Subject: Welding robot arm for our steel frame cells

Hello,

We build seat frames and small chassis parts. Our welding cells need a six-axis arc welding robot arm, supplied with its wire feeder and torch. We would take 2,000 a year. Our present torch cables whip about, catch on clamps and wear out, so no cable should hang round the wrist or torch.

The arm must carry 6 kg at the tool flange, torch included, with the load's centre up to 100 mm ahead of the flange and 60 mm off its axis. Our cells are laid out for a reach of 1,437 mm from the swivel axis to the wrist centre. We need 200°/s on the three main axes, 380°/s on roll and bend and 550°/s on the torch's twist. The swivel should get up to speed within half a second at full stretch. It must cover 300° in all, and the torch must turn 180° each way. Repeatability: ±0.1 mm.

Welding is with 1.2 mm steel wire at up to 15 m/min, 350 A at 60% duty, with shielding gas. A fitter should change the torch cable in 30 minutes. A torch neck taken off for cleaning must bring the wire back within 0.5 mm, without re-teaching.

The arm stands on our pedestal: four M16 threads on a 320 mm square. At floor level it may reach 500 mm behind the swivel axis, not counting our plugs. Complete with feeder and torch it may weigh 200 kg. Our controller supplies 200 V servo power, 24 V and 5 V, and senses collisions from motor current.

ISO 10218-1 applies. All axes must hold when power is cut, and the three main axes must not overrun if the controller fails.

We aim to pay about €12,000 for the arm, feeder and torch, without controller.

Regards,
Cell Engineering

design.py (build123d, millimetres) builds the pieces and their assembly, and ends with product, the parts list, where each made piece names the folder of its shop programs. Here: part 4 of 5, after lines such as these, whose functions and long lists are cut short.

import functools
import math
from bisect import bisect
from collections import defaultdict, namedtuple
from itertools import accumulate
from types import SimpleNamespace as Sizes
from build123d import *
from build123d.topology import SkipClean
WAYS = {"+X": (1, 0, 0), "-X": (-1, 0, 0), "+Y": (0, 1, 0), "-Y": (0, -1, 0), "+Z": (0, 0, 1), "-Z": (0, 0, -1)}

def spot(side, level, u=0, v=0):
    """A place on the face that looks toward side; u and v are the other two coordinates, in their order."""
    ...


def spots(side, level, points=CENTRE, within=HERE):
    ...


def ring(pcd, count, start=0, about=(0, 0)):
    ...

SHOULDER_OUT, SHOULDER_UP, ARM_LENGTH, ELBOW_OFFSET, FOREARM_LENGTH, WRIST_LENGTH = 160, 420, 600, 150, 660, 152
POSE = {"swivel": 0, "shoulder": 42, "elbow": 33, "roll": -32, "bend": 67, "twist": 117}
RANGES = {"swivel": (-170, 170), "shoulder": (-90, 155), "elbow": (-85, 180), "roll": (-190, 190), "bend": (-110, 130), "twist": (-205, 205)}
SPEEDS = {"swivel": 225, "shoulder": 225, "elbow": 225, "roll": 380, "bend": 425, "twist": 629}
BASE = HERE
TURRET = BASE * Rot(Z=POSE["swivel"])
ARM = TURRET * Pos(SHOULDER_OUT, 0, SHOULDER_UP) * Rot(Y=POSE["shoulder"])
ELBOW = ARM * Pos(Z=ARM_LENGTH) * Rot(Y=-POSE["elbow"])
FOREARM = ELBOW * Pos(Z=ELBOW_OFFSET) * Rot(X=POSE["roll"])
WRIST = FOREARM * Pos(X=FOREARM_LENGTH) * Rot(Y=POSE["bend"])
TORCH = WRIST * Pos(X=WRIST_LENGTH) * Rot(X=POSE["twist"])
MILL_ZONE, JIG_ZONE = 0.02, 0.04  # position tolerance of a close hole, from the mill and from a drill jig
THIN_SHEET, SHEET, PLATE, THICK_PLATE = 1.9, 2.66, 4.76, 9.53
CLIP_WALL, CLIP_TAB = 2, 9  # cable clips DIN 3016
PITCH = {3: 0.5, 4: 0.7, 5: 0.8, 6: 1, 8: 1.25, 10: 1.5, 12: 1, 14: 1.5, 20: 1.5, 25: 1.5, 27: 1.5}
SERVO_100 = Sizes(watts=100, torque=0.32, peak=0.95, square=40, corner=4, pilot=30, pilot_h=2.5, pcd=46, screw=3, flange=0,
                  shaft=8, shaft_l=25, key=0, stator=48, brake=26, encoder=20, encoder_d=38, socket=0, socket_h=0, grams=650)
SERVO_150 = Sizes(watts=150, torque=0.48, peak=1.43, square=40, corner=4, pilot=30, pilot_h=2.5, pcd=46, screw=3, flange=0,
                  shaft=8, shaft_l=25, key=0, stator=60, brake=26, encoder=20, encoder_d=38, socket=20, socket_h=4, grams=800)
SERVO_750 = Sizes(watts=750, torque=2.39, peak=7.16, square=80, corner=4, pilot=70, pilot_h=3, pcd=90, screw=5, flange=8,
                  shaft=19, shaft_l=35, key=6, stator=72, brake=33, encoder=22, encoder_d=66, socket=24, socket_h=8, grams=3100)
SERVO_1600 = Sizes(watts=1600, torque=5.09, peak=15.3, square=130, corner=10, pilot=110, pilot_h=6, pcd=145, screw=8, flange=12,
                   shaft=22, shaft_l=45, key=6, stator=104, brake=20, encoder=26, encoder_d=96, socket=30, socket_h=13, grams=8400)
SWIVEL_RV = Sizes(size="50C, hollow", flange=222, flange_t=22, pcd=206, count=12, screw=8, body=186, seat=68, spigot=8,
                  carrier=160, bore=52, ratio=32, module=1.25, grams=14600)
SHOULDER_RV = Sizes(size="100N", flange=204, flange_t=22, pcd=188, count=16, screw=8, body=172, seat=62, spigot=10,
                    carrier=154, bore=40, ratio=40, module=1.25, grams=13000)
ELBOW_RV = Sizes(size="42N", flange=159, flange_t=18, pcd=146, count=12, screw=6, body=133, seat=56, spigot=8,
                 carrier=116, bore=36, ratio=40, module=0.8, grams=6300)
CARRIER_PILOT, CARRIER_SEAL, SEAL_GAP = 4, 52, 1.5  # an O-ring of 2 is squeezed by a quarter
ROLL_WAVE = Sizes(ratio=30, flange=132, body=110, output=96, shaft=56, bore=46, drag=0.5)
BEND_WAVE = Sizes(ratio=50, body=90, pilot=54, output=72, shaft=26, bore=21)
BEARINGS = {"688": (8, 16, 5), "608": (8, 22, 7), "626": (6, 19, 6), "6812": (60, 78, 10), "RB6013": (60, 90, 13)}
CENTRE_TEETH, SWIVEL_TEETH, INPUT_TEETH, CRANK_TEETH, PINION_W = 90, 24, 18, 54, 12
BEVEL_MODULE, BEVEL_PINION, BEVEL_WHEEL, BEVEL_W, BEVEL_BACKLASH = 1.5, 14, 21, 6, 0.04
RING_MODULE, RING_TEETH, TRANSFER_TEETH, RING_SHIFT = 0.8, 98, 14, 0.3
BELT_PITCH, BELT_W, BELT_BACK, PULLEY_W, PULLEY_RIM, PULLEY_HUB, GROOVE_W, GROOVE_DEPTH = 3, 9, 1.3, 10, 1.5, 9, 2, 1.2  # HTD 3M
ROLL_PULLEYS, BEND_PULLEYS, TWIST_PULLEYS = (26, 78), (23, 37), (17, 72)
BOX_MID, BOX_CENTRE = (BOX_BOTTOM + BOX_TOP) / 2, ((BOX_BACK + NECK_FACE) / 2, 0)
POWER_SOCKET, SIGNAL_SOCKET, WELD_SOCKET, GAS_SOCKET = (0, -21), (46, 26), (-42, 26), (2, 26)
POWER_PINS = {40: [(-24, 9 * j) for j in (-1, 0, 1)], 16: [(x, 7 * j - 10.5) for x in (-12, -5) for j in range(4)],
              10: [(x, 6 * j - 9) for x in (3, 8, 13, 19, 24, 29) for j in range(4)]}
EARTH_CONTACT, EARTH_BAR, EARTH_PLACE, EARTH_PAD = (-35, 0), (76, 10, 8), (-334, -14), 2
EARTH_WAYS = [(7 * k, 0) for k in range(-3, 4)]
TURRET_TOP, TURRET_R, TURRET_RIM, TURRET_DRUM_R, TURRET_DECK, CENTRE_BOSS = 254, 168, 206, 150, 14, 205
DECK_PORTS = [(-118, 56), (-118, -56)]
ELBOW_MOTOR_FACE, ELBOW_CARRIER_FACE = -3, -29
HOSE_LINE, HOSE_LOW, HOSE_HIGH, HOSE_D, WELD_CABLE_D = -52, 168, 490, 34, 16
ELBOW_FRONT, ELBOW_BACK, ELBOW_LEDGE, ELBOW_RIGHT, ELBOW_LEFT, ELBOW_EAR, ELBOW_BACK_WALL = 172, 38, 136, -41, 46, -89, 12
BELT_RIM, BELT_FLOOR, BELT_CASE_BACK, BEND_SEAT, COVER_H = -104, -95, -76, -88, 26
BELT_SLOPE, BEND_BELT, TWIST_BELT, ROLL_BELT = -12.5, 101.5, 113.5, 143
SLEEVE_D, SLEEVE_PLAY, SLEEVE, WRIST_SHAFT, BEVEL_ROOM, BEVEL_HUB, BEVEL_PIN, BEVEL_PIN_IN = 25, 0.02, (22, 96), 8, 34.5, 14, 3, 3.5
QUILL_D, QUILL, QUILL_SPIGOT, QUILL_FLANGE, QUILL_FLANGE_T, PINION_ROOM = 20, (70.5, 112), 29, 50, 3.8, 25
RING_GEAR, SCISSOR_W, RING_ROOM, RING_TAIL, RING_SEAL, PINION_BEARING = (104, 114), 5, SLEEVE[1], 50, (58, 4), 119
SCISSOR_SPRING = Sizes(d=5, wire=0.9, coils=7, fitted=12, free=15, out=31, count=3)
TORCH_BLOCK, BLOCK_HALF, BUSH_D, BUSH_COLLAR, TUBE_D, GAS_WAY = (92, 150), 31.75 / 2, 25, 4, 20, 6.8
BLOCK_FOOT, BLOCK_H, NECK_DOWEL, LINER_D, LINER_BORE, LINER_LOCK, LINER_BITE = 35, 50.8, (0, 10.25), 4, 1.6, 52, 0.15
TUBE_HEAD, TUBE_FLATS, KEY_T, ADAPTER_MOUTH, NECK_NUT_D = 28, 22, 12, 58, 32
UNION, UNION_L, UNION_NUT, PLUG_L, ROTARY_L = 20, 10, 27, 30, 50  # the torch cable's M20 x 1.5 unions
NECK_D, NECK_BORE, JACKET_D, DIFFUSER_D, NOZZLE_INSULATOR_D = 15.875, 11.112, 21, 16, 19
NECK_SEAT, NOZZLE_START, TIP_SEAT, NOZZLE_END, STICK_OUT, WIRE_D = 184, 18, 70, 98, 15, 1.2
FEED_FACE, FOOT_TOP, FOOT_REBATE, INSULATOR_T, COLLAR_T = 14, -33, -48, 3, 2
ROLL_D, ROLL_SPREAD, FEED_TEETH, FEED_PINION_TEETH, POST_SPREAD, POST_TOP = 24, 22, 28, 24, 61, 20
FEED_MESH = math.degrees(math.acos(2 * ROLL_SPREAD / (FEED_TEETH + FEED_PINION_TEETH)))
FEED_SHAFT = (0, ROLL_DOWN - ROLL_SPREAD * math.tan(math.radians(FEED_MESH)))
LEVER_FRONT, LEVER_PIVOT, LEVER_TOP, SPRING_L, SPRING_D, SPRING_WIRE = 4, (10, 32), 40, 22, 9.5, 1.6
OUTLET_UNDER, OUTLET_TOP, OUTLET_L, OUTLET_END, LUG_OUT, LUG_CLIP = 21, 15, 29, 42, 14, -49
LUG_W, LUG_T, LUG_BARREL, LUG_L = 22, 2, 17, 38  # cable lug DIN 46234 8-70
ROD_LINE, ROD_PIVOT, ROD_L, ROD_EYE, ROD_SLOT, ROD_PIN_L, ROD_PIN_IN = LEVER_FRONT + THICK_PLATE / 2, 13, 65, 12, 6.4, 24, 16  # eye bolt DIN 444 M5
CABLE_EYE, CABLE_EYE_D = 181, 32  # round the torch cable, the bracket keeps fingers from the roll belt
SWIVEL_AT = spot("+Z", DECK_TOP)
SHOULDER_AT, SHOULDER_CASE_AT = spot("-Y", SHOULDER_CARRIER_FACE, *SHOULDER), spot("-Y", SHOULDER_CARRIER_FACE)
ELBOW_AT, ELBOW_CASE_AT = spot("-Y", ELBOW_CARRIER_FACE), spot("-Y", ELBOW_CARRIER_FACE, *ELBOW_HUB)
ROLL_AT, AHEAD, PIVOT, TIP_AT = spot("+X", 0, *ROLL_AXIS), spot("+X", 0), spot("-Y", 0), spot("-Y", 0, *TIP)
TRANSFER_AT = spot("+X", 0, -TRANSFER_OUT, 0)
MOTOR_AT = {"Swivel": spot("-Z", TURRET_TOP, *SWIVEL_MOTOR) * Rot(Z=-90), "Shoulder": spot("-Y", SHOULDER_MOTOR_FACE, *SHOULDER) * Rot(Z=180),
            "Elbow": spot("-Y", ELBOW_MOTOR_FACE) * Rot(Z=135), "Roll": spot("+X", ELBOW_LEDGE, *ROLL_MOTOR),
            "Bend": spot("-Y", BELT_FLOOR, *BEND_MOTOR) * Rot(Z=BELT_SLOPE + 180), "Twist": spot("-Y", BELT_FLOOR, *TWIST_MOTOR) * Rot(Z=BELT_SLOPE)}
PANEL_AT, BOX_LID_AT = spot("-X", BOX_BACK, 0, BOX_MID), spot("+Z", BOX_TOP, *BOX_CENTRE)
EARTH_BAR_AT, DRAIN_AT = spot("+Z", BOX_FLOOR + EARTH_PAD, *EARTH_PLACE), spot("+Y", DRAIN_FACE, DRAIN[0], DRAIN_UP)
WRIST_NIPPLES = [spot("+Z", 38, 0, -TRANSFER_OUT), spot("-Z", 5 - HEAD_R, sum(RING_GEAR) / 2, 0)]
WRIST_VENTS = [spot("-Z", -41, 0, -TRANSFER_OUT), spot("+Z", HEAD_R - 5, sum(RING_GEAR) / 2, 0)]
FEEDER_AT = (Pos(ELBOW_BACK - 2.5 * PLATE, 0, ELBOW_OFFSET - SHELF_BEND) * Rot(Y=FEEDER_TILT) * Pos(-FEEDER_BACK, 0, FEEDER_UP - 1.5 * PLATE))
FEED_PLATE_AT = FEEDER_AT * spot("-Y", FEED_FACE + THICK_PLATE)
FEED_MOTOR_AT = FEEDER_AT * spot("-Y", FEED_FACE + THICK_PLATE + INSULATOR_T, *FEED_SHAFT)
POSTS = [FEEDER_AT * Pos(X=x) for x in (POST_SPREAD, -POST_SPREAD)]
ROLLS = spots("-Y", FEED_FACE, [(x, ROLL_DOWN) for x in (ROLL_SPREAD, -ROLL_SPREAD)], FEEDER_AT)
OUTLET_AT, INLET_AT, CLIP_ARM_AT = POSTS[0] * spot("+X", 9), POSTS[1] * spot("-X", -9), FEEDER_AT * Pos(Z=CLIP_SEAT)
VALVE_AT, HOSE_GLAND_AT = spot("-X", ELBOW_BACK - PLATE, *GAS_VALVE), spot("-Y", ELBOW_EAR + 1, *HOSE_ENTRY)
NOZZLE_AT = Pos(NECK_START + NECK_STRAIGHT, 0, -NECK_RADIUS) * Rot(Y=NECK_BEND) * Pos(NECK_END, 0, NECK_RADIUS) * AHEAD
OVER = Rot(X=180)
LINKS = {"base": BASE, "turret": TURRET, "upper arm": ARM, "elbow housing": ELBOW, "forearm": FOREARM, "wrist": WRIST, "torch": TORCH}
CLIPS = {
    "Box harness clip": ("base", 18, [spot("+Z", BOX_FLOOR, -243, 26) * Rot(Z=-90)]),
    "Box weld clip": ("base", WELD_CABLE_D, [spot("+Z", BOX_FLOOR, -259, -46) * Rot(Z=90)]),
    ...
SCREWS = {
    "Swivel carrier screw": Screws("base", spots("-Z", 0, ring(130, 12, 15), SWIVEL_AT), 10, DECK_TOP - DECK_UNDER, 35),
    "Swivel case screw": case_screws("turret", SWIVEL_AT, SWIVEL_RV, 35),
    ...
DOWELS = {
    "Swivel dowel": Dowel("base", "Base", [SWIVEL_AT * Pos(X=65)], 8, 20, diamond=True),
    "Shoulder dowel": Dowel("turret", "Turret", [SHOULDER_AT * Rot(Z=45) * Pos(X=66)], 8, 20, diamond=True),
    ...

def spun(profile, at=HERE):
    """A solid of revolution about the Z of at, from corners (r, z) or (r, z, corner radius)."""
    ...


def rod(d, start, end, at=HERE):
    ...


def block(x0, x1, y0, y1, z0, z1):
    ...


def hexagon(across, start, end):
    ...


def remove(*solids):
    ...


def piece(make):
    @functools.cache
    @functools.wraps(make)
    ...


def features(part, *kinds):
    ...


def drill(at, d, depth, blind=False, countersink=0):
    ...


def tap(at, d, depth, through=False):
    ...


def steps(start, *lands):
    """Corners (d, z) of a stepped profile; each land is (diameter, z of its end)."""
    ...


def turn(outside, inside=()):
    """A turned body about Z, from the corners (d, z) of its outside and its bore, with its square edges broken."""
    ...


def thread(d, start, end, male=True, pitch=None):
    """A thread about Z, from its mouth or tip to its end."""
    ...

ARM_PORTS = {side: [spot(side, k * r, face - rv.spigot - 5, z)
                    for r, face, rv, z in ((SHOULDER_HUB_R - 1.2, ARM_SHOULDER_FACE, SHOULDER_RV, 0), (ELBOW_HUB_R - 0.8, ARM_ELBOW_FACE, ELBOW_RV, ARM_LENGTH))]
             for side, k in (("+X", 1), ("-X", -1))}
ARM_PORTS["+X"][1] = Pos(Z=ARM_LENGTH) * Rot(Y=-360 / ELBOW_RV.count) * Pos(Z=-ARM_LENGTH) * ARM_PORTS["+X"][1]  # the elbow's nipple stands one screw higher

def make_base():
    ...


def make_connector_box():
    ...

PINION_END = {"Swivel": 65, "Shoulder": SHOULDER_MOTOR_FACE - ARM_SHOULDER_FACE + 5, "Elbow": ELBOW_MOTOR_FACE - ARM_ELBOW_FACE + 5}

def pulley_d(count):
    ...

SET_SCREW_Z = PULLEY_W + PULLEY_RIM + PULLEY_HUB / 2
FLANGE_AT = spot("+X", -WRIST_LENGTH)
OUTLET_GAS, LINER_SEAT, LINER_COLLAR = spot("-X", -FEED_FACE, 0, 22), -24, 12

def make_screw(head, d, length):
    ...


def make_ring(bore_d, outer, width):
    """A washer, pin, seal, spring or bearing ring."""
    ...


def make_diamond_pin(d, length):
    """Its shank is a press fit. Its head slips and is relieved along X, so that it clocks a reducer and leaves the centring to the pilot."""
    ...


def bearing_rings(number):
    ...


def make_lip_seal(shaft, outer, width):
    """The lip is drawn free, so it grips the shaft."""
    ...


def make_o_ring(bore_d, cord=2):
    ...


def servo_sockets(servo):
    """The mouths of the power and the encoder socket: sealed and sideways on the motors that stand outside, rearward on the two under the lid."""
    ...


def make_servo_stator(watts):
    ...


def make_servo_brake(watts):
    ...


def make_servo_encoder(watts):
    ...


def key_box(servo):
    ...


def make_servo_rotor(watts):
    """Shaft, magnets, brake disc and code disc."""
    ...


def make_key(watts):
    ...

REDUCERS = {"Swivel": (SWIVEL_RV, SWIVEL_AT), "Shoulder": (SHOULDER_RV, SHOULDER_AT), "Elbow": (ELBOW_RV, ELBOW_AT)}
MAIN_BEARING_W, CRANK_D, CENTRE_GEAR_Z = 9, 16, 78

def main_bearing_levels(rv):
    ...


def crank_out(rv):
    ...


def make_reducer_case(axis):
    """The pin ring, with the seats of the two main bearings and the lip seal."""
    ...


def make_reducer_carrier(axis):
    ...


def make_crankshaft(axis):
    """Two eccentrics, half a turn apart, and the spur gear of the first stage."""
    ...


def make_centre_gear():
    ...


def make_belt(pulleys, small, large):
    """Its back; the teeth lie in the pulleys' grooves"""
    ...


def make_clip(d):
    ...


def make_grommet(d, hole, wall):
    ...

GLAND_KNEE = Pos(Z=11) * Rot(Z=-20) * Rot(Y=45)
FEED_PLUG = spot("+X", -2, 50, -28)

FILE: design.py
@piece
def make_eye_bolt():
    with BuildPart() as bolt:
        add([rod(ROD_EYE, -3, 3, spot("-Y", 0)), rod(5, 0, ROD_L)])
        remove(rod(5.03, -3, 3, spot("-Y", 0)))
        thread(5, ROD_L, ROD_L - 22)
    return bolt.part


LUG_MOUTH = spot("-X", -LUG_L, 0, LUG_BARREL / 2)


@piece
def make_cable_lug():
    flare, barrel = LUG_W / 2, 18
    with BuildPart() as lug:
        with BuildSketch(spot("-X", -flare, 0, LUG_T / 2)):
            Rectangle(LUG_W, LUG_T)
        with BuildSketch(LUG_MOUTH * Pos(Z=-barrel)):
            Circle(LUG_BARREL / 2)
        loft(ruled=True)
        add([rod(LUG_W, 0, LUG_T), block(-flare, 0, -flare, flare, 0, LUG_T), rod(LUG_BARREL, -barrel, 0, LUG_MOUTH)])
        remove(rod(8.4, 0, LUG_T))
    return lug.part


@piece
def make_knob():
    with BuildPart() as knob:
        add(spun([(0, 0), (7, 0), (7, 5), (13, 7, 3), (13, 29, 7), (0, 29)]))
        remove(*(rod(4, 6, 30, Pos(*p)) for p in ring(28, 10)))
        tap(spots("-Z", 0), 5, 22)
    return knob.part


VALVE_IN, VALVE_OUT, VALVE_PLUG = spot("-Z", -20), spot("-Y", -22, 0, 12), spot("-Z", 22, 3, 20)


@piece
def make_gas_valve():
    with BuildPart() as valve:
        turn(steps(-20, (9, -8), (10, 0), (22, 22)))
        add([hexagon(24, 0, 6), rod(10, -14, 0, VALVE_OUT)])
        remove(rod(4, -20, 16), rod(3, -22, 0, VALVE_OUT))
        thread(10, -8, 0)
    return valve.part


@piece
def make_valve_coil():
    with BuildPart() as coil:
        turn([*steps(22, (30, 140)), *steps(146, (20, 180))])
        add(VALVE_PLUG * block(-5, 5, -5, 8, -16, 0))
    return coil.part


@piece
def make_screw_bush():
    with BuildPart() as bush:
        turn(steps(-9, (6.9, 0), (11, COLLAR_T)), steps(-9, (4.2, COLLAR_T)))
    return bush.part


def union_nut(outside, inside):
    """The nut of a torch cable's end, in its insulating boot. Z counts from the contact face toward the cable."""
    with BuildPart() as nut:
        turn(steps(-UNION_L, *outside), steps(-UNION_L, (UNION, 0), *inside))
        thread(UNION, -UNION_L, 0, male=False)
    return nut.part


@piece
def make_cable_plug():
    return union_nut([(UNION_NUT, 5), (22, PLUG_L)], [(GAS_WAY, PLUG_L)])


@piece
def make_rotary_nut():
    return union_nut([(UNION_NUT, 18)], [(GAS_WAY, 3), (14.1, 8), (18.1, 12), (14.1, 18)])


@piece
def make_rotary_ferrule():
    """Crimped on the cable, which keeps it still while the nut turns round it on sliding contacts."""
    with BuildPart() as ferrule:
        turn(steps(3.05, (14, 8.05), (18, 11.95), (14, 18.05), (24, ROTARY_L)), steps(3.05, (GAS_WAY, ROTARY_L)))
    return ferrule.part


@piece
def make_cable_liner():
    """The liner's feeder end: its nipple is centred behind the wire hole, and the union holds its pierced collar."""
    with BuildPart() as liner:
        turn(steps(LINER_SEAT + 0.5, (GAS_WAY - 0.1, LINER_SEAT + 10), (LINER_D, OUTLET_END - 2), (LINER_COLLAR - 0.1, OUTLET_END), (LINER_D, OUTLET_END + PLUG_L)),
             steps(LINER_SEAT + 0.5, (LINER_BORE, OUTLET_END + PLUG_L)))
        drill(spots("+Z", OUTLET_END, ring(5.5, 6)), 1.3, 2)
    return liner.part


@piece
def make_nozzle_insulator():
    collar, end = NOZZLE_START + 2, NOZZLE_START + 15
    with BuildPart() as insulator:
        turn(steps(0, (NOZZLE_INSULATOR_D, NOZZLE_START), (23, collar), (20, end)), steps(0, (DIFFUSER_D + 0.2, NOZZLE_START), (14, end)))
        thread(20, end, collar)
        thread(14, NOZZLE_START, end, male=False)
    return insulator.part


# ---------------------------------------------------------------- The parts list
PIECES, BODIES, COPIES, PLACES = {}, defaultdict(list, base=[]), defaultdict(list), {}
WHITE, GREY, BLACK = "#e6e8ea paint", "#4a484e paint", "#17181b paint"
WHITE_PLASTIC, RUBBER, ZINC = "#e6e8ea plastic", "black rubber", "zinc steel"
IRON, CAST_ALU, ALU, STEEL_SHEET = "cast iron", "aluminium A356", "aluminium 6061-T6", "steel DC01"
GEAR_STEEL, SHAFT_STEEL, BRASS, ACETAL, COVER_PLASTIC = "case-hardening steel 16MnCr5", "alloy steel 42CrMo4", "brass C360", "acetal (POM)", "PC-ABS V0"
STRONG_SHEET = "mild steel S235"
LAMINATE = "phenolic laminate"
MOTORS = {"Swivel": (SERVO_750, "turret"), "Shoulder": (SERVO_1600, "turret"), "Elbow": (SERVO_750, "elbow housing"),
          "Roll": (SERVO_150, "elbow housing"), "Bend": (SERVO_100, "forearm"), "Twist": (SERVO_100, "forearm")}
STATOR = {axis: LINKS[link] * MOTOR_AT[axis] for axis, (_, link) in MOTORS.items()}
ROTOR = {**STATOR, "Swivel": STATOR["Swivel"] * Rot(Z=180 / SWIVEL_TEETH), "Elbow": ELBOW * spot("-Y", ELBOW_MOTOR_FACE)}
CARRIER = {"Swivel": ("base", BASE * SWIVEL_AT), "Shoulder": ("turret", TURRET * SHOULDER_AT), "Elbow": ("elbow housing", ELBOW * ELBOW_AT)}
CASE = {"Swivel": ("turret", TURRET * SWIVEL_AT), "Shoulder": ("upper arm", ARM * SHOULDER_CASE_AT), "Elbow": ("upper arm", ARM * ELBOW_CASE_AT)}
ROLL_UNIT = f"flat strain wave reducer, large-bore size 32, {ROLL_WAVE.ratio}:1, {ROLL_WAVE.bore} x {ROLL_WAVE.flange}, 40 / 100 N m, with crossed roller bearing"
BEND_UNIT = f"flat strain wave reducer, high-torque size 20, {BEND_WAVE.ratio}:1, {BEND_WAVE.bore} x {BEND_WAVE.body}, 33 / 73 N m, with crossed roller bearing"
FEED_UNIT = "wire feed worm gear motor 24 V 65 W with encoder"
VALVE_UNIT = "gas solenoid valve with flow restrictor, 24 V 4 W"
ROTARY_UNIT = "rotary power connector for a 350 A torch cable, with M20 x 1.5 union"


def listed(name, bodies, part, places, entry):
    """The copies of a piece, entered in the parts list and in their body (or each in its own)."""
    places = places if isinstance(places, list) else [places]
    threads = [{"male": False, "d": f.d, "pitch": PITCH[f.d], "from": point(p), "to": point(p, z=-f.depth)} for f in features(part, "tap") for p in f.at]
    threads += [{"male": f.male, "d": f.d, "pitch": f.pitch, "from": [0, 0, f.start], "to": [0, 0, f.end]} for f in features(part, "thread")]
    PIECES[name] = {**entry, "threads": threads} if threads else entry
    for k, place in enumerate(places):
        copy = f"{name}-{len(COPIES[name]) + 1}"
        COPIES[name].append(copy)
        BODIES[bodies if isinstance(bodies, str) else bodies[k]].append(copy)
        PLACES[copy] = place
    return [place * part for place in places]


def point(place, x=0, y=0, z=0):
    return [round(v, 4) for v in (place * Pos(x, y, z)).position]


def way(place, side="+Z"):
    return [round(v, 6) for v in (place * Pos(*WAYS.get(side, side))).position - place.position]


def made(name, bodies, part, places, material, finish):
    return listed(name, bodies, part, places, {"folder": name.lower().replace(" ", "_"), "material": material, "finish": finish})


def bought(name, bodies, part, places, article, **words):
    return listed(name, bodies, part, places, {"bought": article, **words})


def screws(name):
    s = SCREWS[name]
    return bought(name, s.link, make_screw(s.head, s.d, s.length), [LINKS[s.link] * p * Pos(Z=s.grip) for p in s.at], f"{s.head} M{s.d}x{s.length}")


def set_screw(name, bodies, hubs, shaft, z=SET_SCREW_Z):
    """An M4 set screw whose tip bears on the flat of a shaft."""
    return bought(name, bodies, make_screw("ISO4026", 4, 5), [hub * spot("+X", shaft / 2 + 4.5, 0, z) for hub in hubs], "ISO4026 M4x5")


def clips(name):
    link, d, at = CLIPS[name]
    return bought(name, link, make_clip(d), [LINKS[link] * p for p in at], f"cushioned cable clip DIN 3016, {d} mm", finish=ZINC, material="steel", grams=d)


def dowel(name):
    pin = DOWELS[name]
    places = [LINKS[pin.link] * p * Pos(Z=-pin.length / 2) for p in pin.at]
    if pin.diamond:
        return bought(name, pin.link, make_diamond_pin(pin.d, pin.length), places, f"diamond dowel pin {pin.d} p6 x {pin.length}, hardened, ground", material="steel")
    return bought(name, pin.link, make_ring(0, pin.d, pin.length), places, f"ISO2338 {pin.d}x{pin.length}")


def buffer(name, on, place, stop):
    size = stop.d - 0.5, stop.buffer, stop.high
    return bought(name, on, make_ring(*size), place, "polyurethane buffer sleeve {} x {} x {}".format(*size), finish=RUBBER, material="rubber",
                  grams=round(make_ring(*size).volume * 0.0012))


def motor(axis, part):
    servo, link = MOTORS[axis]
    make, share, finish = {"stator": (make_servo_stator, 0.56, BLACK), "brake": (make_servo_brake, 0.18, BLACK),
                           "encoder": (make_servo_encoder, 0.04, "black plastic"), "rotor": (make_servo_rotor, 0.22, "steel")}[part]
    on, place = (f"{axis.lower()} rotor", ROTOR[axis]) if part == "rotor" else (link, STATOR[axis])
    return bought(f"{axis} {part}", on, make(servo.watts), place, f"AC servo motor 200 V {servo.watts} W with oil seal, 24 V brake and absolute encoder ({axis.lower()})",
                  finish=finish, material="steel", grams=round(servo.grams * share))


def reducer(axis, part):
    rv, _ = REDUCERS[axis]
    (inner, carrier), (outer, case) = CARRIER[axis], CASE[axis]
    on, make, places, share = {
        "case": (outer, lambda: make_reducer_case(axis), case, 0.3),
        "main bearing": (outer, lambda: make_ring(rv.carrier - 5.9, rv.carrier + 8, MAIN_BEARING_W), [case * Pos(Z=z) for z in main_bearing_levels(rv)], 0.017),
        "output seal": (outer, lambda: make_lip_seal(rv.carrier, rv.carrier + 10, 7), case * Pos(Z=CARRIER_PILOT + 3), 0.002),
        "carrier": (inner, lambda: make_reducer_carrier(axis), carrier, 0.623),
        "centre gear": ("centre gear", make_centre_gear, case, 0.05),
        "crankshaft": ([f"{axis.lower()} crank {k}" for k in (1, 2)], lambda: make_crankshaft(axis),
                       [carrier * Pos(*p) * Rot(Z=180 / CRANK_TEETH) for p in ring(2 * crank_out(rv), 2)], 0.02)}[part]
    look = dict(finish=RUBBER, material="rubber NBR") if part == "output seal" else dict(finish="blackened steel", material="steel")
    return bought(f"{axis} {part}", on, make(), places, f"cycloidal reducer, size {rv.size}, with angular contact bearings", grams=round(rv.grams * share), **look)


def o_ring(axis):
    rv, _ = REDUCERS[axis]
    return bought(f"{axis} O-ring", CASE[axis][0], make_o_ring(rv.body - 3.2), CASE[axis][1] * Pos(Z=rv.seat + 4.35), f"ORING {rv.body - 3.2:g}x2")


def face_seal(name, on, floor, outer):
    """An O-ring that lies against the wall of its recess."""
    return bought(name, on, make_o_ring(outer - 4), floor * Pos(Z=SEAL_GAP / 2), f"ORING {outer - 4}x2")


def key(axis):
    servo, _ = MOTORS[axis]
    start, end = key_box(servo)[4:]
    return bought(f"{axis} key", f"{axis.lower()} rotor", make_key(servo.watts), ROTOR[axis], f"parallel key DIN 6885 B 6x6x{end - start}", material="steel", grams=6)


def pinion_screw(axis):
    length = 5 * round((PINION_END[axis] - MOTORS[axis][0].shaft_l + 10) / 5)
    return bought(f"{axis} pinion screw", f"{axis.lower()} rotor", make_screw("ISO4762", 5, length), ROTOR[axis] * Pos(Z=PINION_END[axis]), f"ISO4762 M5x{length}")


def bearing(name, bodies, number, places):
    part = bearing_rings(number)[name.endswith("outer ring")]
    if BEARINGS[number][0] < 20:
        return bought(name, bodies, part, places, f"BEARING {number}")
    kind = "crossed roller bearing" if number.startswith("RB") else "ball bearing"
    return bought(name, bodies, part, places, "{} {}, {} x {} x {}".format(kind, number, *BEARINGS[number]), material="steel", grams=round(part.volume * 0.006))


def lip_seal(name, on, place, *size):
    return bought(name, on, make_lip_seal(*size), place, "radial lip seal {} x {} x {}".format(*size), finish=RUBBER, material="rubber NBR", grams=min(12, size[0] // 4))


def grommet(name, link, place, *size):
    return bought(name, link, make_grommet(*size), LINKS[link] * place, f"split cable grommet, bore {size[0]}", finish=RUBBER, material="rubber NBR", grams=6)


def belt(name, on, place, pulleys, small, large):
    span = math.dist(small, large)
    length = 2 * span + BELT_PITCH * sum(pulleys) / 2 + (pulley_d(pulleys[1]) - pulley_d(pulleys[0])) ** 2 / (4 * span)
    return bought(name, on, make_belt(pulleys, small, large), place * Pos(Z=(PULLEY_W - BELT_W) / 2),
                  f"toothed belt HTD {BELT_PITCH * round(length / BELT_PITCH)}-3M-{BELT_W}", finish=RUBBER, material="rubber CR", grams=round(length / 45))


def from_flange(level, face):
    return Pos(Z=abs(level) - abs(face))


PULLEY_AT = {"roll rotor": ROTOR["Roll"] * from_flange(ROLL_BELT + PULLEY_W, ELBOW_LEDGE) * OVER, "roll input": ELBOW * ROLL_AT * Pos(Z=ROLL_BELT),
             "bend rotor": ROTOR["Bend"] * from_flange(BEND_BELT, BELT_FLOOR), "bend input": FOREARM * TIP_AT * Pos(Z=BEND_BELT + PULLEY_W) * OVER,
             "twist rotor": ROTOR["Twist"] * from_flange(TWIST_BELT + PULLEY_W, BELT_FLOOR) * OVER, "twist input": WRIST * PIVOT * Pos(Z=TWIST_BELT)}
QUILL_BEARINGS = [WRIST * PIVOT * Pos(Z=z) for z in (QUILL[0], QUILL[0] + 5, QUILL[1] - 5)]
SLEEVE_BEARINGS = [WRIST * TRANSFER_AT * Pos(Z=z) for z in (SLEEVE[0], SLEEVE[1] - 7)]
TRANSFER_TURN = -POSE["twist"] * RING_TEETH / TRANSFER_TEETH + 180 / TRANSFER_TEETH
TWIST_TURN = -TRANSFER_TURN * BEVEL_WHEEL / BEVEL_PINION
TRANSFER, TWIST_INPUT = WRIST * TRANSFER_AT * Rot(Z=TRANSFER_TURN), WRIST * PIVOT * Rot(Z=TWIST_TURN)
PULLEY_AT["twist input"] = TWIST_INPUT * Pos(Z=TWIST_BELT)
BEVEL_PINS = [at * spot("+X", -BEVEL_HUB / 2, 0, back - BEVEL_PIN_IN) for at, back in ((TWIST_INPUT, QUILL[0]), (TRANSFER, SLEEVE[0]))]
SCISSOR_SPRINGS = [TORCH * FLANGE_AT * Rot(Z=360 * k / SCISSOR_SPRING.count) * spot("+Y", -SCISSOR_SPRING.fitted / 2, SCISSOR_SPRING.out, RING_GEAR[0])
                   for k in range(SCISSOR_SPRING.count)]
FEEDER, NOZZLE = ELBOW * FEEDER_AT, TORCH * NOZZLE_AT
FEED_PINION = FEEDER * spot("-Y", FEED_FACE, *FEED_SHAFT)
FEED_ROLLS = [ELBOW * p * Rot(Z=a * (1 + FEED_PINION_TEETH / FEED_TEETH) + 180 / FEED_TEETH) for p, a in zip(ROLLS, (FEED_MESH, 180 - FEED_MESH))]
RODS = [ELBOW * post * Pos(0, ROD_LINE, ROD_PIVOT) for post in POSTS]
SPRING_SEATS = [p * Pos(Z=LEVER_TOP + 1 - ROD_PIVOT) for p in RODS]
GREASED = ["turret", "upper arm", "upper arm", "wrist", "wrist"]
NIPPLES = [TURRET * spot("+Z", TURRET_TOP, *DECK_PORTS[0]), *(ARM * p for p in ARM_PORTS["+X"]), *(WRIST * p for p in WRIST_NIPPLES)]
VENTS = [p * Pos(Z=-0.5) for p in (TURRET * spot("+Z", TURRET_TOP, *DECK_PORTS[1]), *(ARM * p for p in ARM_PORTS["-X"]), *(WRIST * p for p in WRIST_VENTS))]
PANEL = BASE * PANEL_AT * Pos(Z=PLATE)
GAS_NIPPLE, WELD_TERMINAL = ELBOW * OUTLET_AT * OUTLET_GAS, ELBOW * SCREWS["Weld terminal screw"].at[0]
CABLE_PLUG, ROTARY = ELBOW * OUTLET_AT * Pos(Z=OUTLET_END), TORCH * spot("-X", ADAPTER_MOUTH)


def clip_ring(name, k=0):
    """The middle of a clip's ring, with Z along the cable."""
    link, d, at = CLIPS[name]
    return LINKS[link] * at[k] * spot("+Y", 0, d / 2 + CLIP_TAB, d / 2 + CLIP_WALL)


# ---------------------------------------------------------------- Joints and drives
def hinge(name, on, moves, place, side="+Z"):
    joint = {"name": name, "type": "hinge", "on": on, "moves": moves, "at": point(place), "axis": way(place, side)}
    return {**joint, "range": [end - POSE[name] for end in RANGES[name]]} if name in RANGES else joint


def shaft(name, on, place, side="+Z"):
    return hinge(name, on, name, place, side)


def geared(follows, drive, ratio, *between, **words):
    return {"follows": follows, "drive": drive, "ratio": ratio, "between": list(between), **words}


def belted(axis, small, large):
    return {"follows": f"{axis} rotor", "drive": f"{axis} input", "between": [small, large], "belt": f"{axis.title()} belt-1"}


RATIOS = {"Swivel": SWIVEL_RV.ratio * CENTRE_TEETH / SWIVEL_TEETH, "Shoulder": SHOULDER_RV.ratio * CRANK_TEETH / INPUT_TEETH,
          "Elbow": ELBOW_RV.ratio * CRANK_TEETH / INPUT_TEETH, "Roll": ROLL_WAVE.ratio * ROLL_PULLEYS[1] / ROLL_PULLEYS[0],
          "Bend": BEND_WAVE.ratio * BEND_PULLEYS[1] / BEND_PULLEYS[0],
          "Twist": TWIST_PULLEYS[1] / TWIST_PULLEYS[0] * BEVEL_WHEEL / BEVEL_PINION * RING_TEETH / TRANSFER_TEETH}
EFFICIENCY = {**dict.fromkeys(RATIOS, 0.8), "Roll": 0.9 * (1 - ROLL_WAVE.drag * ROLL_PULLEYS[0] / ROLL_PULLEYS[1] / SERVO_150.torque)}


def drive(axis):
    servo, gain = MOTORS[axis][0], RATIOS[axis] * EFFICIENCY[axis]
    return {"joint": axis.lower(), "by": [f"{axis} stator-1", f"{axis} rotor-1"], "rated": math.floor(servo.torque * gain), "peak": math.floor(servo.peak * gain),
            "speed": SPEEDS[axis.lower()], "brake": True, **({"with": "bend"} if axis == "Twist" else {})}


# ---------------------------------------------------------------- Order of assembly
def every(*names):
    return [copy for name in names for copy in COPIES.get(name, [name])]


def put(*names, side="+Z", of=None, travel=80):
    """A step: the pieces come from that side of a frame, or of the first of them."""
    return {"put": every(*names), "from": way(of or PLACES[every(*names)[0]], side), "travel": travel}


def fasten(*names):
    return [put(name, travel=SCREWS[name].length + 2 if name in SCREWS else 12) for name in names]


def group(name, *steps_of_group):
    return {"group": name, "steps": list(steps_of_group)}


def clip_on(*names):
    return [step for name in names for step in (put(name, travel=6), *fasten(f"{name} screw"))]


def rings(name, k=1):
    return f"{name} inner ring-{k}", f"{name} outer ring-{k}"


def whole_motor(axis):
    return put(*(f"{axis} {part}" for part in ("stator", "brake", "encoder", "rotor")))


def motor_with_pinion(axis):
    return [group(f"{axis} motor", whole_motor(axis), put(f"{axis} key", side="+X"), put(f"{axis} pinion"), put(f"{axis} pinion screw")),
            put(f"{axis} motor O-ring", side="-Z"), put(f"@{axis} motor", side="-Z", of=STATOR[axis], travel=130), *fasten(f"{axis} motor screw")]


def motor_with_pulley(axis, plate, wheel, screw):
    return group(f"{axis} motor", whole_motor(axis), put(plate), *fasten(f"{axis} motor screw"), put(wheel, of=STATOR[axis]), *fasten(screw))


def reducer_onto_link(axis, *inner):
    return [group(f"{axis} reducer", put(*(f"{axis} {part}" for part in ("case", "main bearing", "output seal", "carrier", *inner))), put(f"{axis} O-ring")),
            put(f"@{axis} reducer", side="-Z", of=CASE[axis][1]), *fasten(f"{axis} case screw")]


def into_box(*names):
    """Steps for what comes in through the middle of the connector box's lid, and goes on to its place."""
    return [{"put": [copy], "path": [[22 * v for v in way(at)], [BOX_CENTRE[0] - point(at, z=22)[0], -point(at)[1], 0], [0, 0, 150]]}
            for copy in every(*names) for at in [PLACES[copy]]]


def through_forearm(name):
    """The step for a cable's end that is drawn in along the roll axis."""
    return {"put": every(name), "path": [way(FEEDER, (45, 0, 0)), way(ELBOW, (0, 0, ELBOW_OFFSET - CABLE_EYE + 5)), way(FOREARM, (400, 0, 0)), way(FOREARM, (0, 120, 0))]}


def stop_into(pin, sleeve):
    return [group(pin.lower(), put(pin), put(sleeve, side="-Z", travel=130)), put(f"@{pin.lower()}", of=PLACES[f"{pin}-1"])]


def laid_in(name):
    return {"put": every(name), "in_place": "threaded"}


def wrist_steps():
    return [
        # Each shaft is pressed in while a tube backs the inner rings from the open end; the last bearing is then pressed by both its rings at once.
        group("transfer cartridge", put("Transfer sleeve"), put(*rings("Transfer bearing", 2)), put("Transfer shaft", travel=120),
              put(*rings("Transfer bearing"), side="-Z"), put("Bevel wheel", side="-Z"), put("Bevel pin-2", travel=20)),
        group("twist shaft", put("Twist shaft"), put("Bevel pinion", side="-Z"), put("Bevel pin-1", travel=20)),
        group("quill", put("Quill"), *(put(*rings("Quill bearing", k), side="-Z") for k in (2, 1)), put("@twist shaft", side="+Y", of=WRIST),
              put("Quill seal", side="-Z"), put(*rings("Quill bearing", 3))),
        group("ring gear", put("Ring gear"), put("Scissor spring", side="-X", of=TORCH), put("Scissor gear", side="-Z"), put("Scissor circlip", side="-Z")),
        group("flange", put("Tool flange"), put(*rings("Twist bearing"), side="-Z"), put("Flange dowel")),
        # The scissor gear meets the held pinion first; the ring gear is turned against the springs until it follows. The pinion's bearing goes in over it.
        group("wrist", put("Wrist body"), put("@transfer cartridge", side="-X", of=WRIST, travel=170), *fasten("Sleeve set screw"),
              put("Quill O-ring", side="-Z"), put("@quill", side="-Y", of=WRIST), *fasten("Quill screw"),
              put("Ring gear seal"), put("@ring gear", side="+X", of=WRIST), put(*rings("Pinion bearing")), put("@flange", side="+X", of=WRIST),
              put("Ring gear screw"), put("Head gasket"), put("Bearing ring"), *fasten("Bearing ring screw"),
              put("Flange seal", side="-Z"), put("Gear cover"), *fasten("Gear cover screw"), put("Wrist cap"), *fasten("Cap screw"),
              put("Bend dowel"), put("Bend circular spline", "Bend flexspline", "Bend wave generator"), put("Bend output screw"), put("Bend pulley", side="-Z"),
              *fasten("Bend set screw", *(f"{name}-{k}" for k in (4, 5) for name in ("Grease nipple", "Vent seal", "Vent plug")), *every("Wrist blanking screw")))]


def torch_steps():
    return [
        group("neck", put("Neck"), {"put": every("Neck armour"), "along": "Neck-1"}, put("Neck spigot", side="-Z"),
              *({"put": every(name), "along": "Neck armour-1"} for name in ("Neck nut", "Neck jacket", "Nut cap")),
              put("Diffuser"), put("Contact tip"), put("Neck O-ring", side="-Z")),
        group("insulator", put("Nozzle insulator"), put("Neck collar", side="-Z")),
        group("torch", put("Torch block"), put("Insulating bush-1", side="-Z"), put("Insulating bush-2", side="-Z"), put("Key dowel"), put("Key plate", side="+X"),
              put("Inner tube", travel=90), put("Neck dowel"), put("Power adapter", side="-Z"), put("Rotary nut", "Rotary ferrule"),
              put("@neck", side="+X", of=TORCH), laid_in("Neck liner"), *fasten("Liner set screw"), put("@insulator", of=NOZZLE, travel=100),
              put("Nozzle", travel=100), laid_in("Welding wire")),
        group("mount", put("Torch bracket"), put("Bracket dowel"), put("Torch mount", side="-Z"), *fasten("Torch bracket screw")), put("@mount", side="+X", of=TORCH),
        *fasten("Mount screw"), put("@torch", side="+X", of=TORCH, travel=120), put("Block dowel", travel=32), *fasten("Torch block screw"), through_forearm("Cable plug")]


def feeder_steps():
    front = dict(side="-Y", of=FEEDER)
    return [
        group("feed pinion", put("Pinion hub"), put("Feed pinion", side="-Z")), group("inlet", put("Wire inlet"), put("Inlet tip", side="-Z")),
        *(group(f"post {k}", put(f"Guide post-{k}"), put(f"Tension rod-{k}"), put(f"Rod pin-{k}")) for k in (1, 2)),
        group("feeder", put("Feed plate"), put("Post dowel"), put("Guide dowel"), put("Motor insulator", side="-Z"), put("Feed motor", "Feed motor shaft", side="-Z"),
              put("Screw bush"), *fasten("Feed motor screw"), put("@feed pinion", **front), *fasten("Feed set screw"),
              put("Roll spacer"), put("Feed roll"), put(*rings("Feed bearing")), put(*rings("Feed bearing", 2)), *fasten("Feed roll screw"),
              put("Centre guide", **front), put("@post 1", **front), put("@post 2", **front), *fasten("Centre guide screw", "Post screw"),
              put("@inlet", side="-X", of=FEEDER), put("Wire outlet"), put("Cable liner"), *fasten("Outlet screw", "Guide set screw", "Gas nipple"),
              put("Pressure lever", of=FEEDER), put("Lever pivot"), put("Shim"), put("Pressure roll"), *fasten("Pressure roll screw"), laid_in("Fed wire"),
              put("Rod spacer"), put("Rod washer"), put("Tension spring"), put("Tension knob"), *fasten("Weld lug", "Terminal washer", "Weld terminal screw"),
              put("Feeder foot", **front), *fasten("Feed plate screw"), put("Clip arm", **front), *fasten("Clip arm screw"),
              put("Feeder bracket", side="+X", of=FEEDER, travel=220), *fasten("Feeder foot screw"), put("Gas valve", "Valve coil")),
        put("@feeder", side="-X", of=ELBOW, travel=160), *(put(screw, travel=18) for screw in every("Feeder bracket screw"))]

def order():
    return [
        # The centre gear comes loose with its reducer, and stands on the anvil while its bearing is pressed on by the inner ring.
        group("centre gear", put("Swivel centre gear"), put(*rings("Centre bearing"))),
        # A split press tool between the gear's wheel and the outer ring drives that ring into the turret, and is drawn out sideways. The reducer slips over the gear.
        group("turret", put("Turret"), put("Tube seal"), put("@centre gear", side="-Z", of=TURRET), *reducer_onto_link("Swivel"),
              put("Guard tube O-ring", side="-Z"), put("Guard tube", side="-Z", travel=160), *stop_into("Bumper post", "Bumper"), put("Shoulder dowel"),
              *fasten("Turret blanking screw", "Grease nipple-1", "Vent seal-1", "Vent plug-1")),
        group("foot", put("Base"), *stop_into("Swivel stop", "Swivel buffer"), put("Swivel dowel"), put("Drain O-ring"), put("Drain seal"), put("Drain plug"),
              put("@turret", of=BASE), *fasten("Swivel carrier screw")),
        {"put": ["@foot"]}, put("Guard bush"), put("Connector box", side="-X"), group("battery", put("Battery clip"), put("Battery")),
        *into_box("Box screw", "Standoff", "Encoder board", "Board screw"), {**into_box("Battery clip")[0], "put": ["@battery"]},
        *into_box("Battery clip screw", "Earth bar", "Earth washer", "Earth screw"),
        put("Connector plate"), *fasten("Panel screw"), put("Motor socket"), *fasten("Socket screw"),
        put("Encoder socket"), put("Weld socket"), put("Gas coupling"), *motor_with_pinion("Swivel"),
        group("upper arm", put("Upper arm"), *reducer_onto_link("Shoulder", "crankshaft"), *reducer_onto_link("Elbow", "crankshaft"),
              *fasten("Grease nipple-2", "Grease nipple-3", "Vent seal-2", "Vent seal-3", "Vent plug-2", "Vent plug-3")),
        put("Shoulder carrier O-ring", side="-Z"), put("@upper arm", side="-Y", of=ARM), put("Shoulder carrier screw", travel=45), *motor_with_pinion("Shoulder"),
        motor_with_pulley("Roll", "Roll motor plate", "Roll motor pulley", "Roll motor set screw"),
        group("roll reducer", put("Roll circular spline", "Roll flexspline", "Roll wave generator"), put("Roll pulley", side="-Z"), *fasten("Roll set screw"), put("Guide tube")),
        # The endless belt goes into the open barrel before the wrist harness. The reducer's pulley enters it hub first; the plate is screwed down last.
        group("elbow", put("Elbow housing"), *stop_into("Elbow stop", "Elbow buffer"), put("Elbow dowel"), *fasten(*every("Elbow blanking screw")),
              put("Hose gland"), put("Gas grommet", side="-Z", travel=14), put("@Roll motor", side="+X", of=ELBOW, travel=140),
              laid_in("Roll belt"), *clip_on("Elbow lead clip"), put("@roll reducer", side="+X", of=ELBOW),
              *fasten("Roll case screw", "Roll plate screw"), put("Lead grommet"), put("Elbow carrier O-ring", side="-Z")),
        put("@elbow", side="+Y", of=ELBOW), put("Elbow carrier screw", travel=45), *motor_with_pinion("Elbow"),
        *into_box("Box harness clip", "Box harness clip screw"), *clip_on("Turret hose clip", "Turret lead clip", "Arm hose clip"),
        group("forearm", put("Forearm"), put("Roll dowel")), put("@forearm", side="+X", of=FOREARM), *fasten("Roll output screw"), put("Hump grommet", travel=14),
        *clip_on("Forearm lead clip"), *wrist_steps(), put("@wrist", side="+Y", of=FOREARM), *fasten("Bend case screw"),
        motor_with_pulley("Bend", "Motor plate-1", "Bend motor pulley", "Wrist motor set screw-1"), put("@Bend motor", of=STATOR["Bend"], travel=120),
        motor_with_pulley("Twist", "Motor plate-2", "Twist motor pulley", "Wrist motor set screw-2"), put("@Twist motor", of=STATOR["Twist"], travel=120),
        laid_in("Bend belt"), put("Twist pulley"), put("Pulley pin", travel=48), laid_in("Twist belt"), *fasten("Motor plate screw"),
        *feeder_steps(), *torch_steps(),
        *(step for cover, screw in (("Right torch shell", "Right shell screw"), ("Left torch shell", "Left shell screw"), ("Belt cover", "Belt cover screw"),
                                    ("Motor lid", "Motor lid screw"), ("Junction cover", "Junction cover screw"), ("Arm cover", "Arm cover screw"))
          for step in (put(cover, travel=45), put(screw, travel=45))),
        *(group(f"bridge {k}", put(f"Clamp bridge-{k}"), put(f"Arm weld clip-{k}"), *fasten(f"Arm weld clip screw-{k}", f"Bridge nut-{k}")) for k in (1, 2)),
        *(put(f"@bridge {k}", side="-Y", of=ARM) for k in (1, 2)), *fasten("Bridge screw"),
        *into_box("Box weld clip", "Box weld clip screw"), *clip_on("Turret weld clip", "Feeder weld clip"), put("Lid gasket"), put("Box lid"), *fasten("Box lid screw")]


def joins():
    pressed = [("Centre bearing outer ring", "Turret"), ("Centre bearing inner ring", "Swivel centre gear"), ("Tube seal", "Turret"),
               ("Quill bearing outer ring", "Quill"), ("Quill bearing inner ring", "Twist shaft"),
               ("Transfer bearing outer ring", "Transfer sleeve"), ("Transfer bearing inner ring", "Transfer shaft"),
               ("Flange seal", "Bearing ring"), ("Ring gear seal", "Wrist body"), ("Flange dowel", "Tool flange"), ("Insulating bush", "Torch block"),
               ("Neck dowel", "Inner tube"), ("Insulating bush", "Inner tube"), ("Nut cap", "Neck nut"), ("Neck collar", "Nozzle insulator"),
               ("Swivel stop", "Base"), ("Bumper post", "Turret"), ("Elbow stop", "Elbow housing"), ("Guard bush", "Guard tube"), ("Feed pinion", "Pinion hub"),
               ("Bevel pin-1", "Twist shaft"), ("Bevel pin-2", "Transfer shaft"), ("Pulley pin", "Twist shaft"), ("Pulley pin", "Twist pulley"),
               ("Pinion bearing inner ring", "Transfer shaft"), ("Quill seal", "Quill"), ("Block dowel", "Torch bracket"), ("Inlet tip", "Wire inlet"),
               *((name, pin.into) for name, pin in DOWELS.items())]
    return [*([copy, f"{other}-1", "press"] for name, other in pressed for copy in every(name)),
            *([f"{name}-{k}", f"{other}-{k}", "press"] for name, other in (("Feed bearing outer ring", "Feed roll"), ("Rod pin", "Guide post")) for k in (1, 2)),
            *(["Neck spigot-1", tube, "solder"] for tube in every("Neck", "Neck armour")),  # silver-brazed with a flame, before anything else goes on the neck
            ["Battery clip-1", "Battery-1", "clamp"]]


def tolerances():
    """Dowel holes that are held closer than usual, so that any centre guide fits any feeder, and any neck any torch."""
    def close(zone, *points):
        return {"features": [{"at": at, "position": zone} for at in points]}

    return {"Feed plate": close(JIG_ZONE, *(point(FEED_PLATE_AT.inverse() * p, z=-2) for p in DOWELS["Guide dowel"].at)),
            "Inner tube": close(MILL_ZONE, [*NECK_DOWEL, NECK_SEAT - 2]), "Neck spigot": close(MILL_ZONE, [*NECK_DOWEL, NECK_SEAT + 1])}


# ---------------------------------------------------------------- Wiring
# The controller's cabinet (3 x 200 V) holds the six amplifiers, the brake outputs, the feed drive and the two-channel stop circuit, which cuts
# the amplifiers' supply and lets the brakes fall in. It reaches the arm at the connector plate:
#   motor socket    U, V, W of each amplifier, 200 V, rated / peak: shoulder 9.4 / 28 A on 40 A contacts, swivel and elbow 4.1 / 12.3 A on 16 A contacts,
#                   roll 1.6 / 3.7 A, limited for its reducer, and bend and twist 1.1 / 3.3 A on 10 A contacts
#                   24 V brake outputs: 0.42 A, 0.8 A and 0.3 A; feed motor 24 V 2.7 A; gas valve 24 V 0.17 A
#                   protective earth, from the socket's leading contact to the earth bar, and from there to each motor
#   encoder socket  5 V 0.6 A and one serial pair for each axis; a floating 5 V 0.05 A and two tracks for the feeder; the screens, earthed at the board
#   battery         3.6 V, through the board's diode to each encoder's turn counter
#   weld socket     welding current, by the outer cable to the feeder's outlet, and by the torch cable to the tip; it returns through the work
#   gas coupling    shielding gas, by a hose in the harness to the valve, and on through the feeder's outlet and the torch cable
# The arm harness and the wrist harness meet in two plug pairs behind the junction cover. All plugs in the open are sealed and screw-locked.
Lead = namedtuple("Lead", "power_plug encoder_plug wire amps brake_amps")
MOTOR_LEADS = {100: Lead("Micro-Fit 2x3", "JST GH 7", "AWG22", 1.1, 0.3), 150: Lead("M12 power 6", "M12 8", "AWG22", 1.6, 0.3),
               750: Lead("M17 6", "M12 8", "AWG18", 4.1, 0.42), 1600: Lead("M23 6", "M12 8", "AWG14", 9.4, 0.8)}
AXES, ARM_AXES, WRIST_AXES = dict(enumerate(MOTORS, 1)), (1, 2, 3, 4), (5, 6)
HOSE, WELD_CORES, WELD_AMPS = "conduit 25", 12, 270  # 350 A for 60% of the time, given as the steady current that heats as much
CORE_COLOURS = ("red", "black", "orange", "brown", "blue", "violet", "grey")
FEED_SIGNALS = ["FEEDVCC", "FEEDCOM", "FEEDA", "FEEDB", "SCREEN"]
SIGNALS = ["+5V", "GND", *(f"SD{k}{pole}" for k in AXES for pole in "PN"), *FEED_SIGNALS]
WRIST_PLUGS = {"power": ("Micro-Fit 2x7", spot("+Z", 38, 151, -50)), "signal": ("DF11 2x7", spot("+Z", 34, 151, -32))}


def encoder_nets(k):
    """Three twisted pairs and the screen's drain wire."""
    return ["+5V", "GND", "VBAT", "GND", f"SD{k}P", f"SD{k}N", "SCREEN"]


def socket(copy, place, by, **words):
    return {"on": copy, "by": by, "at": point(place), "out": way(place), "row": way(place, "+Y"), **words}


def on_board(ref):
    return {"board": "Encoder board-1", "ref": ref, "keyed": "numbered, and cut to length"}


def held(copy, place):
    return {"by": copy, "at": point(place), "along": way(place)}


def clipped(name, k=0):
    return held(f"{name}-{k + 1}", clip_ring(name, k))


def via(link, *points):
    return [point(link, *p) for p in points]


def covered(cover, *way_of_run):
    return {"via": list(way_of_run), "cover": cover}


def passed(copy, at):
    return held(copy, PLACES[copy] * at)


def breakout(link, at, side):
    return {"at": point(link, *at), "along": way(link, side)}


def motor_ends(k, **words):
    axis = AXES[k]
    servo = MOTORS[axis][0]
    lead, (power, signal) = MOTOR_LEADS[servo.watts], (STATOR[axis] * p for p in servo_sockets(servo))
    return {f"m{k}": socket(f"{axis} {'stator' if servo.socket else 'encoder'}-1", power, lead.power_plug, keyed="cut to length", **words),
            f"e{k}": socket(f"{axis} encoder-1", signal, lead.encoder_plug, keyed="cut to length", **words)}


def motor_leads(*numbers):
    """Net, pin, wire and amps of each motor's phases, earth and brake."""
    leads = []
    for k in numbers:
        lead = MOTOR_LEADS[MOTORS[AXES[k]][0].watts]
        leads += [(f"{phase}{k}", f"m{k}.{pin}", f"{lead.wire} {colour} PTFE 600 V", lead.amps * (phase != "PE"))
                  for pin, (phase, colour) in enumerate((("U", "red"), ("V", "white"), ("W", "black"), ("PE", "green-yellow")), 1)]
        leads += [(f"BRAKE{k}{pole}", f"m{k}.{pin}", "AWG22 yellow PTFE 600 V", lead.brake_amps) for pin, pole in ((5, "+"), (6, "-"))]
    return leads


def wired(end, leads, first=1):
    return [[net, f"{end}.{pin}", to, wire, amps] for pin, (net, to, wire, amps) in enumerate(leads, first)]


def screened(nets, start, end, first=(1, 1)):
    """An encoder's cable; first gives its first pin in each of the two plugs."""
    return {"kind": f"{len(nets)}x0.08 screened robot cable, twisted pairs and drain", "d": 3.6, "from": start, "to": end,
            "cores": [[net, str(first[0] + k), str(first[1] + k), CORE_COLOURS[k], 0.1] for k, net in enumerate(nets)]}


def wrist_plugs(side, other):
    return {name: {"by": plug, "body": "elbow housing", "at": point(ELBOW * at), "out": way(ELBOW * at, side), "row": way(ELBOW * at, "+X"),
                   "mates": f"{other}.{name}", "after": "Elbow motor screw-1"} for name, (plug, at) in WRIST_PLUGS.items()}


def arm_harness():
    """Drawn in from the turret, down to the base and up to the elbow, where the power plugs then get their shells."""
    leads = [*motor_leads(2, 1, 3, 4), *((net, f"power.{pin}", *size) for pin, (net, _, *size) in enumerate(motor_leads(*WRIST_AXES), 1)),
             ("FEED+", "feed.1", "AWG20 red PTFE", 2.7), ("FEED-", "feed.2", "AWG20 blue PTFE", 2.7),
             ("VALVE+", "valve.1", "AWG24 brown PTFE", 0.17), ("VALVE-", "valve.3", "AWG24 blue PTFE", 0.17)]
    earths = [lead for lead in leads if lead[0].startswith("PE")]
    poles = [lead for lead in leads if lead not in earths]
    # Each pole takes the smallest free contact that bears its peak current.
    insert, free = PANEL * spot("-Z", -14, *POWER_SOCKET), sorted((rating, p) for rating, pins in POWER_PINS.items() for p in pins)
    contacts = [free.pop(bisect(free, (3 * amps,)))[1] for *_, amps in poles]
    bar, with_feeder = BASE * EARTH_BAR_AT * Pos(Z=EARTH_BAR[2]), {"after": "Feeder bracket screw-1"}
    ends = {"drives": socket("Motor socket-1", insert, "solder", pins={str(k): point(insert, *p) for k, p in enumerate(contacts, 1)}),
            "earth": socket("Earth bar-1", bar, "spring", pins={str(k): point(bar, *p) for k, p in enumerate(EARTH_WAYS[1:], 1)}),
            "gas in": socket("Gas coupling-1", PANEL * spot("-Z", -9, *GAS_SOCKET), "fitting"),
            "valve in": socket("Gas valve-1", ELBOW * VALVE_AT * VALVE_IN, "fitting", **with_feeder),
            "valve": socket("Valve coil-1", ELBOW * VALVE_AT * VALVE_PLUG, "M8 3", **with_feeder),
            "feed": socket("Feed motor-1", ELBOW * FEED_MOTOR_AT * FEED_PLUG, "M17 7", fitted_in_place=True, **with_feeder),
            **{f"b{k}": on_board(f"J{k + 1}") for k in AXES}, "b7": on_board("J9"), **wrist_plugs("-Z", "Wrist"),
            **{name: end for k in ARM_AXES for name, end in motor_ends(k).items()}}
    for name in ("m3", "m4"):
        ends[name]["fitted_in_place"] = True
    for name in ("m3", "e3"):  # angled plugs, under the feed motor
        ends[name]["exit"] = way(STATOR["Elbow"], "-Y")
    cables = [*(screened(encoder_nets(k), f"b{k}", f"e{k}") for k in ARM_AXES),
              *(screened(encoder_nets(k), f"b{k}", "signal", (1, pin)) for k, pin in zip(WRIST_AXES, (1, 8))),
              screened(FEED_SIGNALS, "b7", "feed", (1, 3)), {"kind": "PU hose 6x4", "d": 6, "from": "gas in", "to": "valve in"}]
    holds = {"board": breakout(BASE, (-305, 34, 72), "+Y"), "box": clipped("Box harness clip"), "mast": breakout(TURRET, (6, 2, 330), "+Z"),
             "deck": clipped("Turret lead clip"), "turret": clipped("Turret hose clip"), "arm low": clipped("Arm hose clip"), "arm high": clipped("Arm hose clip", 1),
             "hose": passed("Hose gland-1", GLAND_KNEE * Pos(Z=17)), "gas": passed("Gas grommet-1", Pos(Z=4)), "lead": passed("Lead grommet-1", Pos(Z=1))}
    runs = [
        ["drives", 180, "box"], ["earth", 135, *via(BASE, (-322, -12, 66)), "box"], ["gas in", 170, "box"], ["board", 85, "box"],
        *([f"b{k}", length, "board"] for k, length in enumerate((59, 45, 47, 54, 38, 39, 57), 1)),
        # Through the swivel the wires lie loose and greased in a sleeve, so that each twists by itself and the welding cable chafes none.
        covered("sleeve", "box", 545, *via(BASE, (-190, 8, 46), (-60, 12, 34), (7, 7, 100), (7, 7, 250)), "mast"),
        covered("braid", "mast", 195, *via(TURRET, (4, -28, 362), (2, -62, 320), (0, -84, 280)), "turret"),
        covered("braid", "mast", 175, *via(TURRET, (4, 22, 356), (0, 42, 320), (-8, 56, 272)), "deck"),
        *(covered("sleeve", "deck", length, *via(TURRET, *points), end) for end, length, points in (
            ("m1", 145, [(-20, 122, 274), (-56, 136, 304)]), ("e1", 200, [(-16, 126, 290), (-56, 126, 358)]),
            ("m2", 250, [(-12, 122, 290), (-36, 100, 410)]), ("e2", 245, [(-4, 130, 290), (6, 150, 400)]))),
        covered(HOSE, "turret", 520, *via(TURRET, (14, -190, 280), (90, -222, 340), (150, -200, 450)), *via(ARM, (HOSE_LINE, -184, 110)), "arm low"),
        covered(HOSE, "arm low", HOSE_HIGH - HOSE_LOW + 1, "arm high"),
        covered(HOSE, "arm high", 475, *via(ELBOW, (-48, -198, -4), (44, -230, 28), (140, -224, 46), (184, -160, 58)), "hose"),
        ["hose", 175, *via(ELBOW, (154, -64, 66), (170, -34, 40), (164, 0, 10)), "lead"], ["hose", 77, *via(ELBOW, (150, -66, 80)), "gas"],
        ["hose", 135, *via(ELBOW, (146, -68, 54), (150, -68, 20), (151, -58, 8)), "power"],
        ["hose", 185, *via(ELBOW, (146, -72, 54), (146, -72, 14), (150, -52, -4)), "signal"],
        covered("sleeve", "gas", 94, "valve in"), covered("sleeve", "gas", 100, "valve"),
        *(covered("sleeve", "lead", length, *via(ELBOW, *points), end) for end, length, points in (
            ("m3", 305, [(108, 22, 8), (122, 56, 28), (110, 60, 74), (0, 57, 92)]), ("e3", 290, [(104, 20, 6), (110, 66, 10), (96, 100, 56), (10, 111, 76)]),
            ("m4", 180, [(106, 24, 14), (108, 80, 18), (96, 106, 38)]), ("e4", 195, [(102, 24, 14), (86, 70, 18), (62, 102, 38)]),
            ("feed", 370, [(108, 26, 16), (114, 62, 40), (112, 84, 110), (66, 82, 186)])))]
    return {"name": "Arm", "after": "Elbow motor screw-1", "ends": ends, "holds": holds, "runs": runs, "cables": cables,
            "wires": [*wired("drives", poles), *wired("earth", earths)]}


def wrist_harness():
    """Clipped into the open barrel; the roll reducer and the forearm are then slid on over its tails."""
    ends = {**wrist_plugs("+Z", "Arm"),
            **{name: end for k in WRIST_AXES for name, end in motor_ends(k, after=f"@{AXES[k]} motor").items()}}
    holds = {"junction": breakout(ELBOW, (146, -46, 96), "+Z"), "barrel": clipped("Elbow lead clip"), "tunnel": clipped("Forearm lead clip"),
             "hump": passed("Hump grommet-1", Pos(Z=4))}
    runs = [
        ["power", 55, "junction"], ["signal", 63, "junction"], covered("braid", "junction", 135, *via(ELBOW, (124, -44, 124), (80, -40, 134)), "barrel"),
        # The wires lie along the roll axis for the whole length of the tunnel, and enter the hump from its front.
        # A glass-braid silicone sleeve keeps the torch cable, spatter and fingers off them.
        covered("sleeve", "barrel", 440, *via(ELBOW, (62, 22, 130), (96, 26, 142), (126, 12, 150)),
                *via(FOREARM, (210, 2, 14), (300, -14, 18), (370, -24, 22)), "tunnel"),
        covered("sleeve", "tunnel", 125, *via(FOREARM, (446, -10, 42)), "hump"),
        *(["hump", length, *via(FOREARM, *points), end] for end, length, points in (
            ("m5", 65, [(360, 30, 62)]), ("e5", 225, [(344, 12, 52), (318, 22, 62), (330, 40, 70), (352, 32, 66)]), ("m6", 145, [(340, 34, 82), (290, 34, 86)]), ("e6", 160, [(340, 30, 88), (284, 36, 98)])))]
    return {"name": "Wrist", "after": "Roll belt-1", "ends": ends, "holds": holds, "runs": runs, "wires": wired("power", motor_leads(*WRIST_AXES)),
            "cables": [screened(encoder_nets(k), "signal", f"e{k}", (pin, 1)) for k, pin in zip(WRIST_AXES, (1, 8))]}


def harnesses():
    in_box = {"after": "Gas coupling-1"}
    return [
        arm_harness(),
        wrist_harness(),
        {"name": "Encoder socket", **in_box, "runs": [covered("twisted", "socket", 90, "board")],
         "ends": {"socket": socket("Encoder socket-1", PANEL * spot("-Z", -14, *SIGNAL_SOCKET), "lead", pitch=1), "board": on_board("J1")},
         "wires": [[net, f"socket.{k}", f"board.{k}", f"AWG26 {CORE_COLOURS[k - 1 if k < 3 else 4 + k % 2]} PTFE", 0.6 if k < 3 else 0.05]
                   for k, net in enumerate(SIGNALS, 1)]},
        {"name": "Earth", **in_box, "runs": [["socket", 100, "bar"]],
         "ends": {"socket": socket("Motor socket-1", PANEL * spot("-Z", -14, *POWER_SOCKET) * Pos(*EARTH_CONTACT), "screw"),
                  "bar": socket("Earth bar-1", BASE * EARTH_BAR_AT * Pos(*EARTH_WAYS[0], EARTH_BAR[2]), "spring")},
         "wires": [["PE", "socket.1", "bar.1", "4 mm2 green-yellow flex"]]},
        {"name": "Battery", "after": "Torch block screw-1", "runs": [["cell", 200, *via(BASE, (-279, -30, 96), (-277, 40, 90)), "board"]],
         "ends": {"cell": socket("Battery-1", PLACES["Battery-1"] * Pos(Z=50), "lead", pitch=3), "board": on_board("J8")},
         "wires": [["CELL", "cell.1", "board.1", "AWG26 red", 0.01], ["GND", "cell.2", "board.2", "AWG26 black", 0.01]]},
        # A torsion cable of 70 mm2: its fine-stranded cores slide on each other in one sleeve, and share one ferrule and one lug.
        {"name": "Welding current", "after": "Arm cover screw-1",
         "ends": {"source": socket("Weld socket-1", PANEL * spot("-Z", -14, *WELD_SOCKET), "screw", amps=400, mm2=95),
                  "lug": socket("Weld lug-1", WELD_TERMINAL * LUG_MOUTH, "mould", amps=350, mm2=72)},
         "holds": {"box": clipped("Box weld clip"), "turret": clipped("Turret weld clip"), "low": clipped("Arm weld clip"), "high": clipped("Arm weld clip", 1),
                   "feeder": clipped("Feeder weld clip")},
         "runs": [covered("sleeve", "source", 146, "box",
                          605, *via(BASE, (-190, -28, 42), (-60, -22, 36), (-8, -8, 85), (-8, -8, 250), (-14, -18, 290), (-30, -56, 294)), "turret",
                          620, *via(TURRET, (-80, -190, 276), (-10, -270, 350), (120, -250, 470)), "low",
                          HOSE_HIGH - HOSE_LOW + 20, *via(ARM, (HOSE_LINE + 24, -214, 420)), "high",
                          475, *via(ELBOW, (-116, -240, 30), (-100, -226, 120), (-36, -150, 158)), "feeder", -LUG_CLIP - LUG_L, "lug")],
         "wires": [["WELD", "source.1", "lug.1", "6 mm2 black PTFE flex", round(WELD_AMPS / WELD_CORES, 1)] for _ in range(WELD_CORES)]},
        # A made-up wear part with a union at each end, which turns freely at the torch. Its strands lie round a gas tube, and the liner lies in that tube;
        {"name": "Torch cable", "after": "Cable plug-1",
         "ends": {"feeder": socket("Cable plug-1", CABLE_PLUG * Pos(Z=PLUG_L), "mould"), "torch": socket("Rotary ferrule-1", ROTARY * Pos(Z=ROTARY_L), "fitting", after="Rotary ferrule-1")},
         "runs": [covered("sleeve", "feeder", 766, *via(ELBOW, (126, -4, 156)), *via(FOREARM, (220, -4, 0), (420, -2, 10), (600, 4, 20)),
                          *via(WRIST, (80, 2, 0)), "torch")],
         "wires": [["WELD", "feeder.1", "torch.1", "70 mm2 black silicone flex", WELD_AMPS]],
         "cables": [{"kind": "PTFE hose 8x6 with steel coil wire liner 4 x 1.6", "d": 8, "from": "feeder", "to": "torch"}]},
        {"name": "Gas link", "after": "Gas valve-1", "runs": [covered("sleeve", "valve", 74, *via(FEEDER, (101, -62, -8)), "outlet")],
         "ends": {"valve": socket("Gas valve-1", ELBOW * VALVE_AT * VALVE_OUT, "fitting"), "outlet": socket("Gas nipple-1", GAS_NIPPLE * Pos(Z=16), "fitting")},
         "cables": [{"kind": "PU hose 6x4", "d": 6, "from": "valve", "to": "outlet"}]}]


if __name__ == "__main__":
    assembly = Compound(children=[
        *made("Base", "base", make_base(), BASE, IRON, GREY),  # Base
        *made("Connector box", "base", make_connector_box(), BASE, CAST_ALU, GREY),  # Connector box
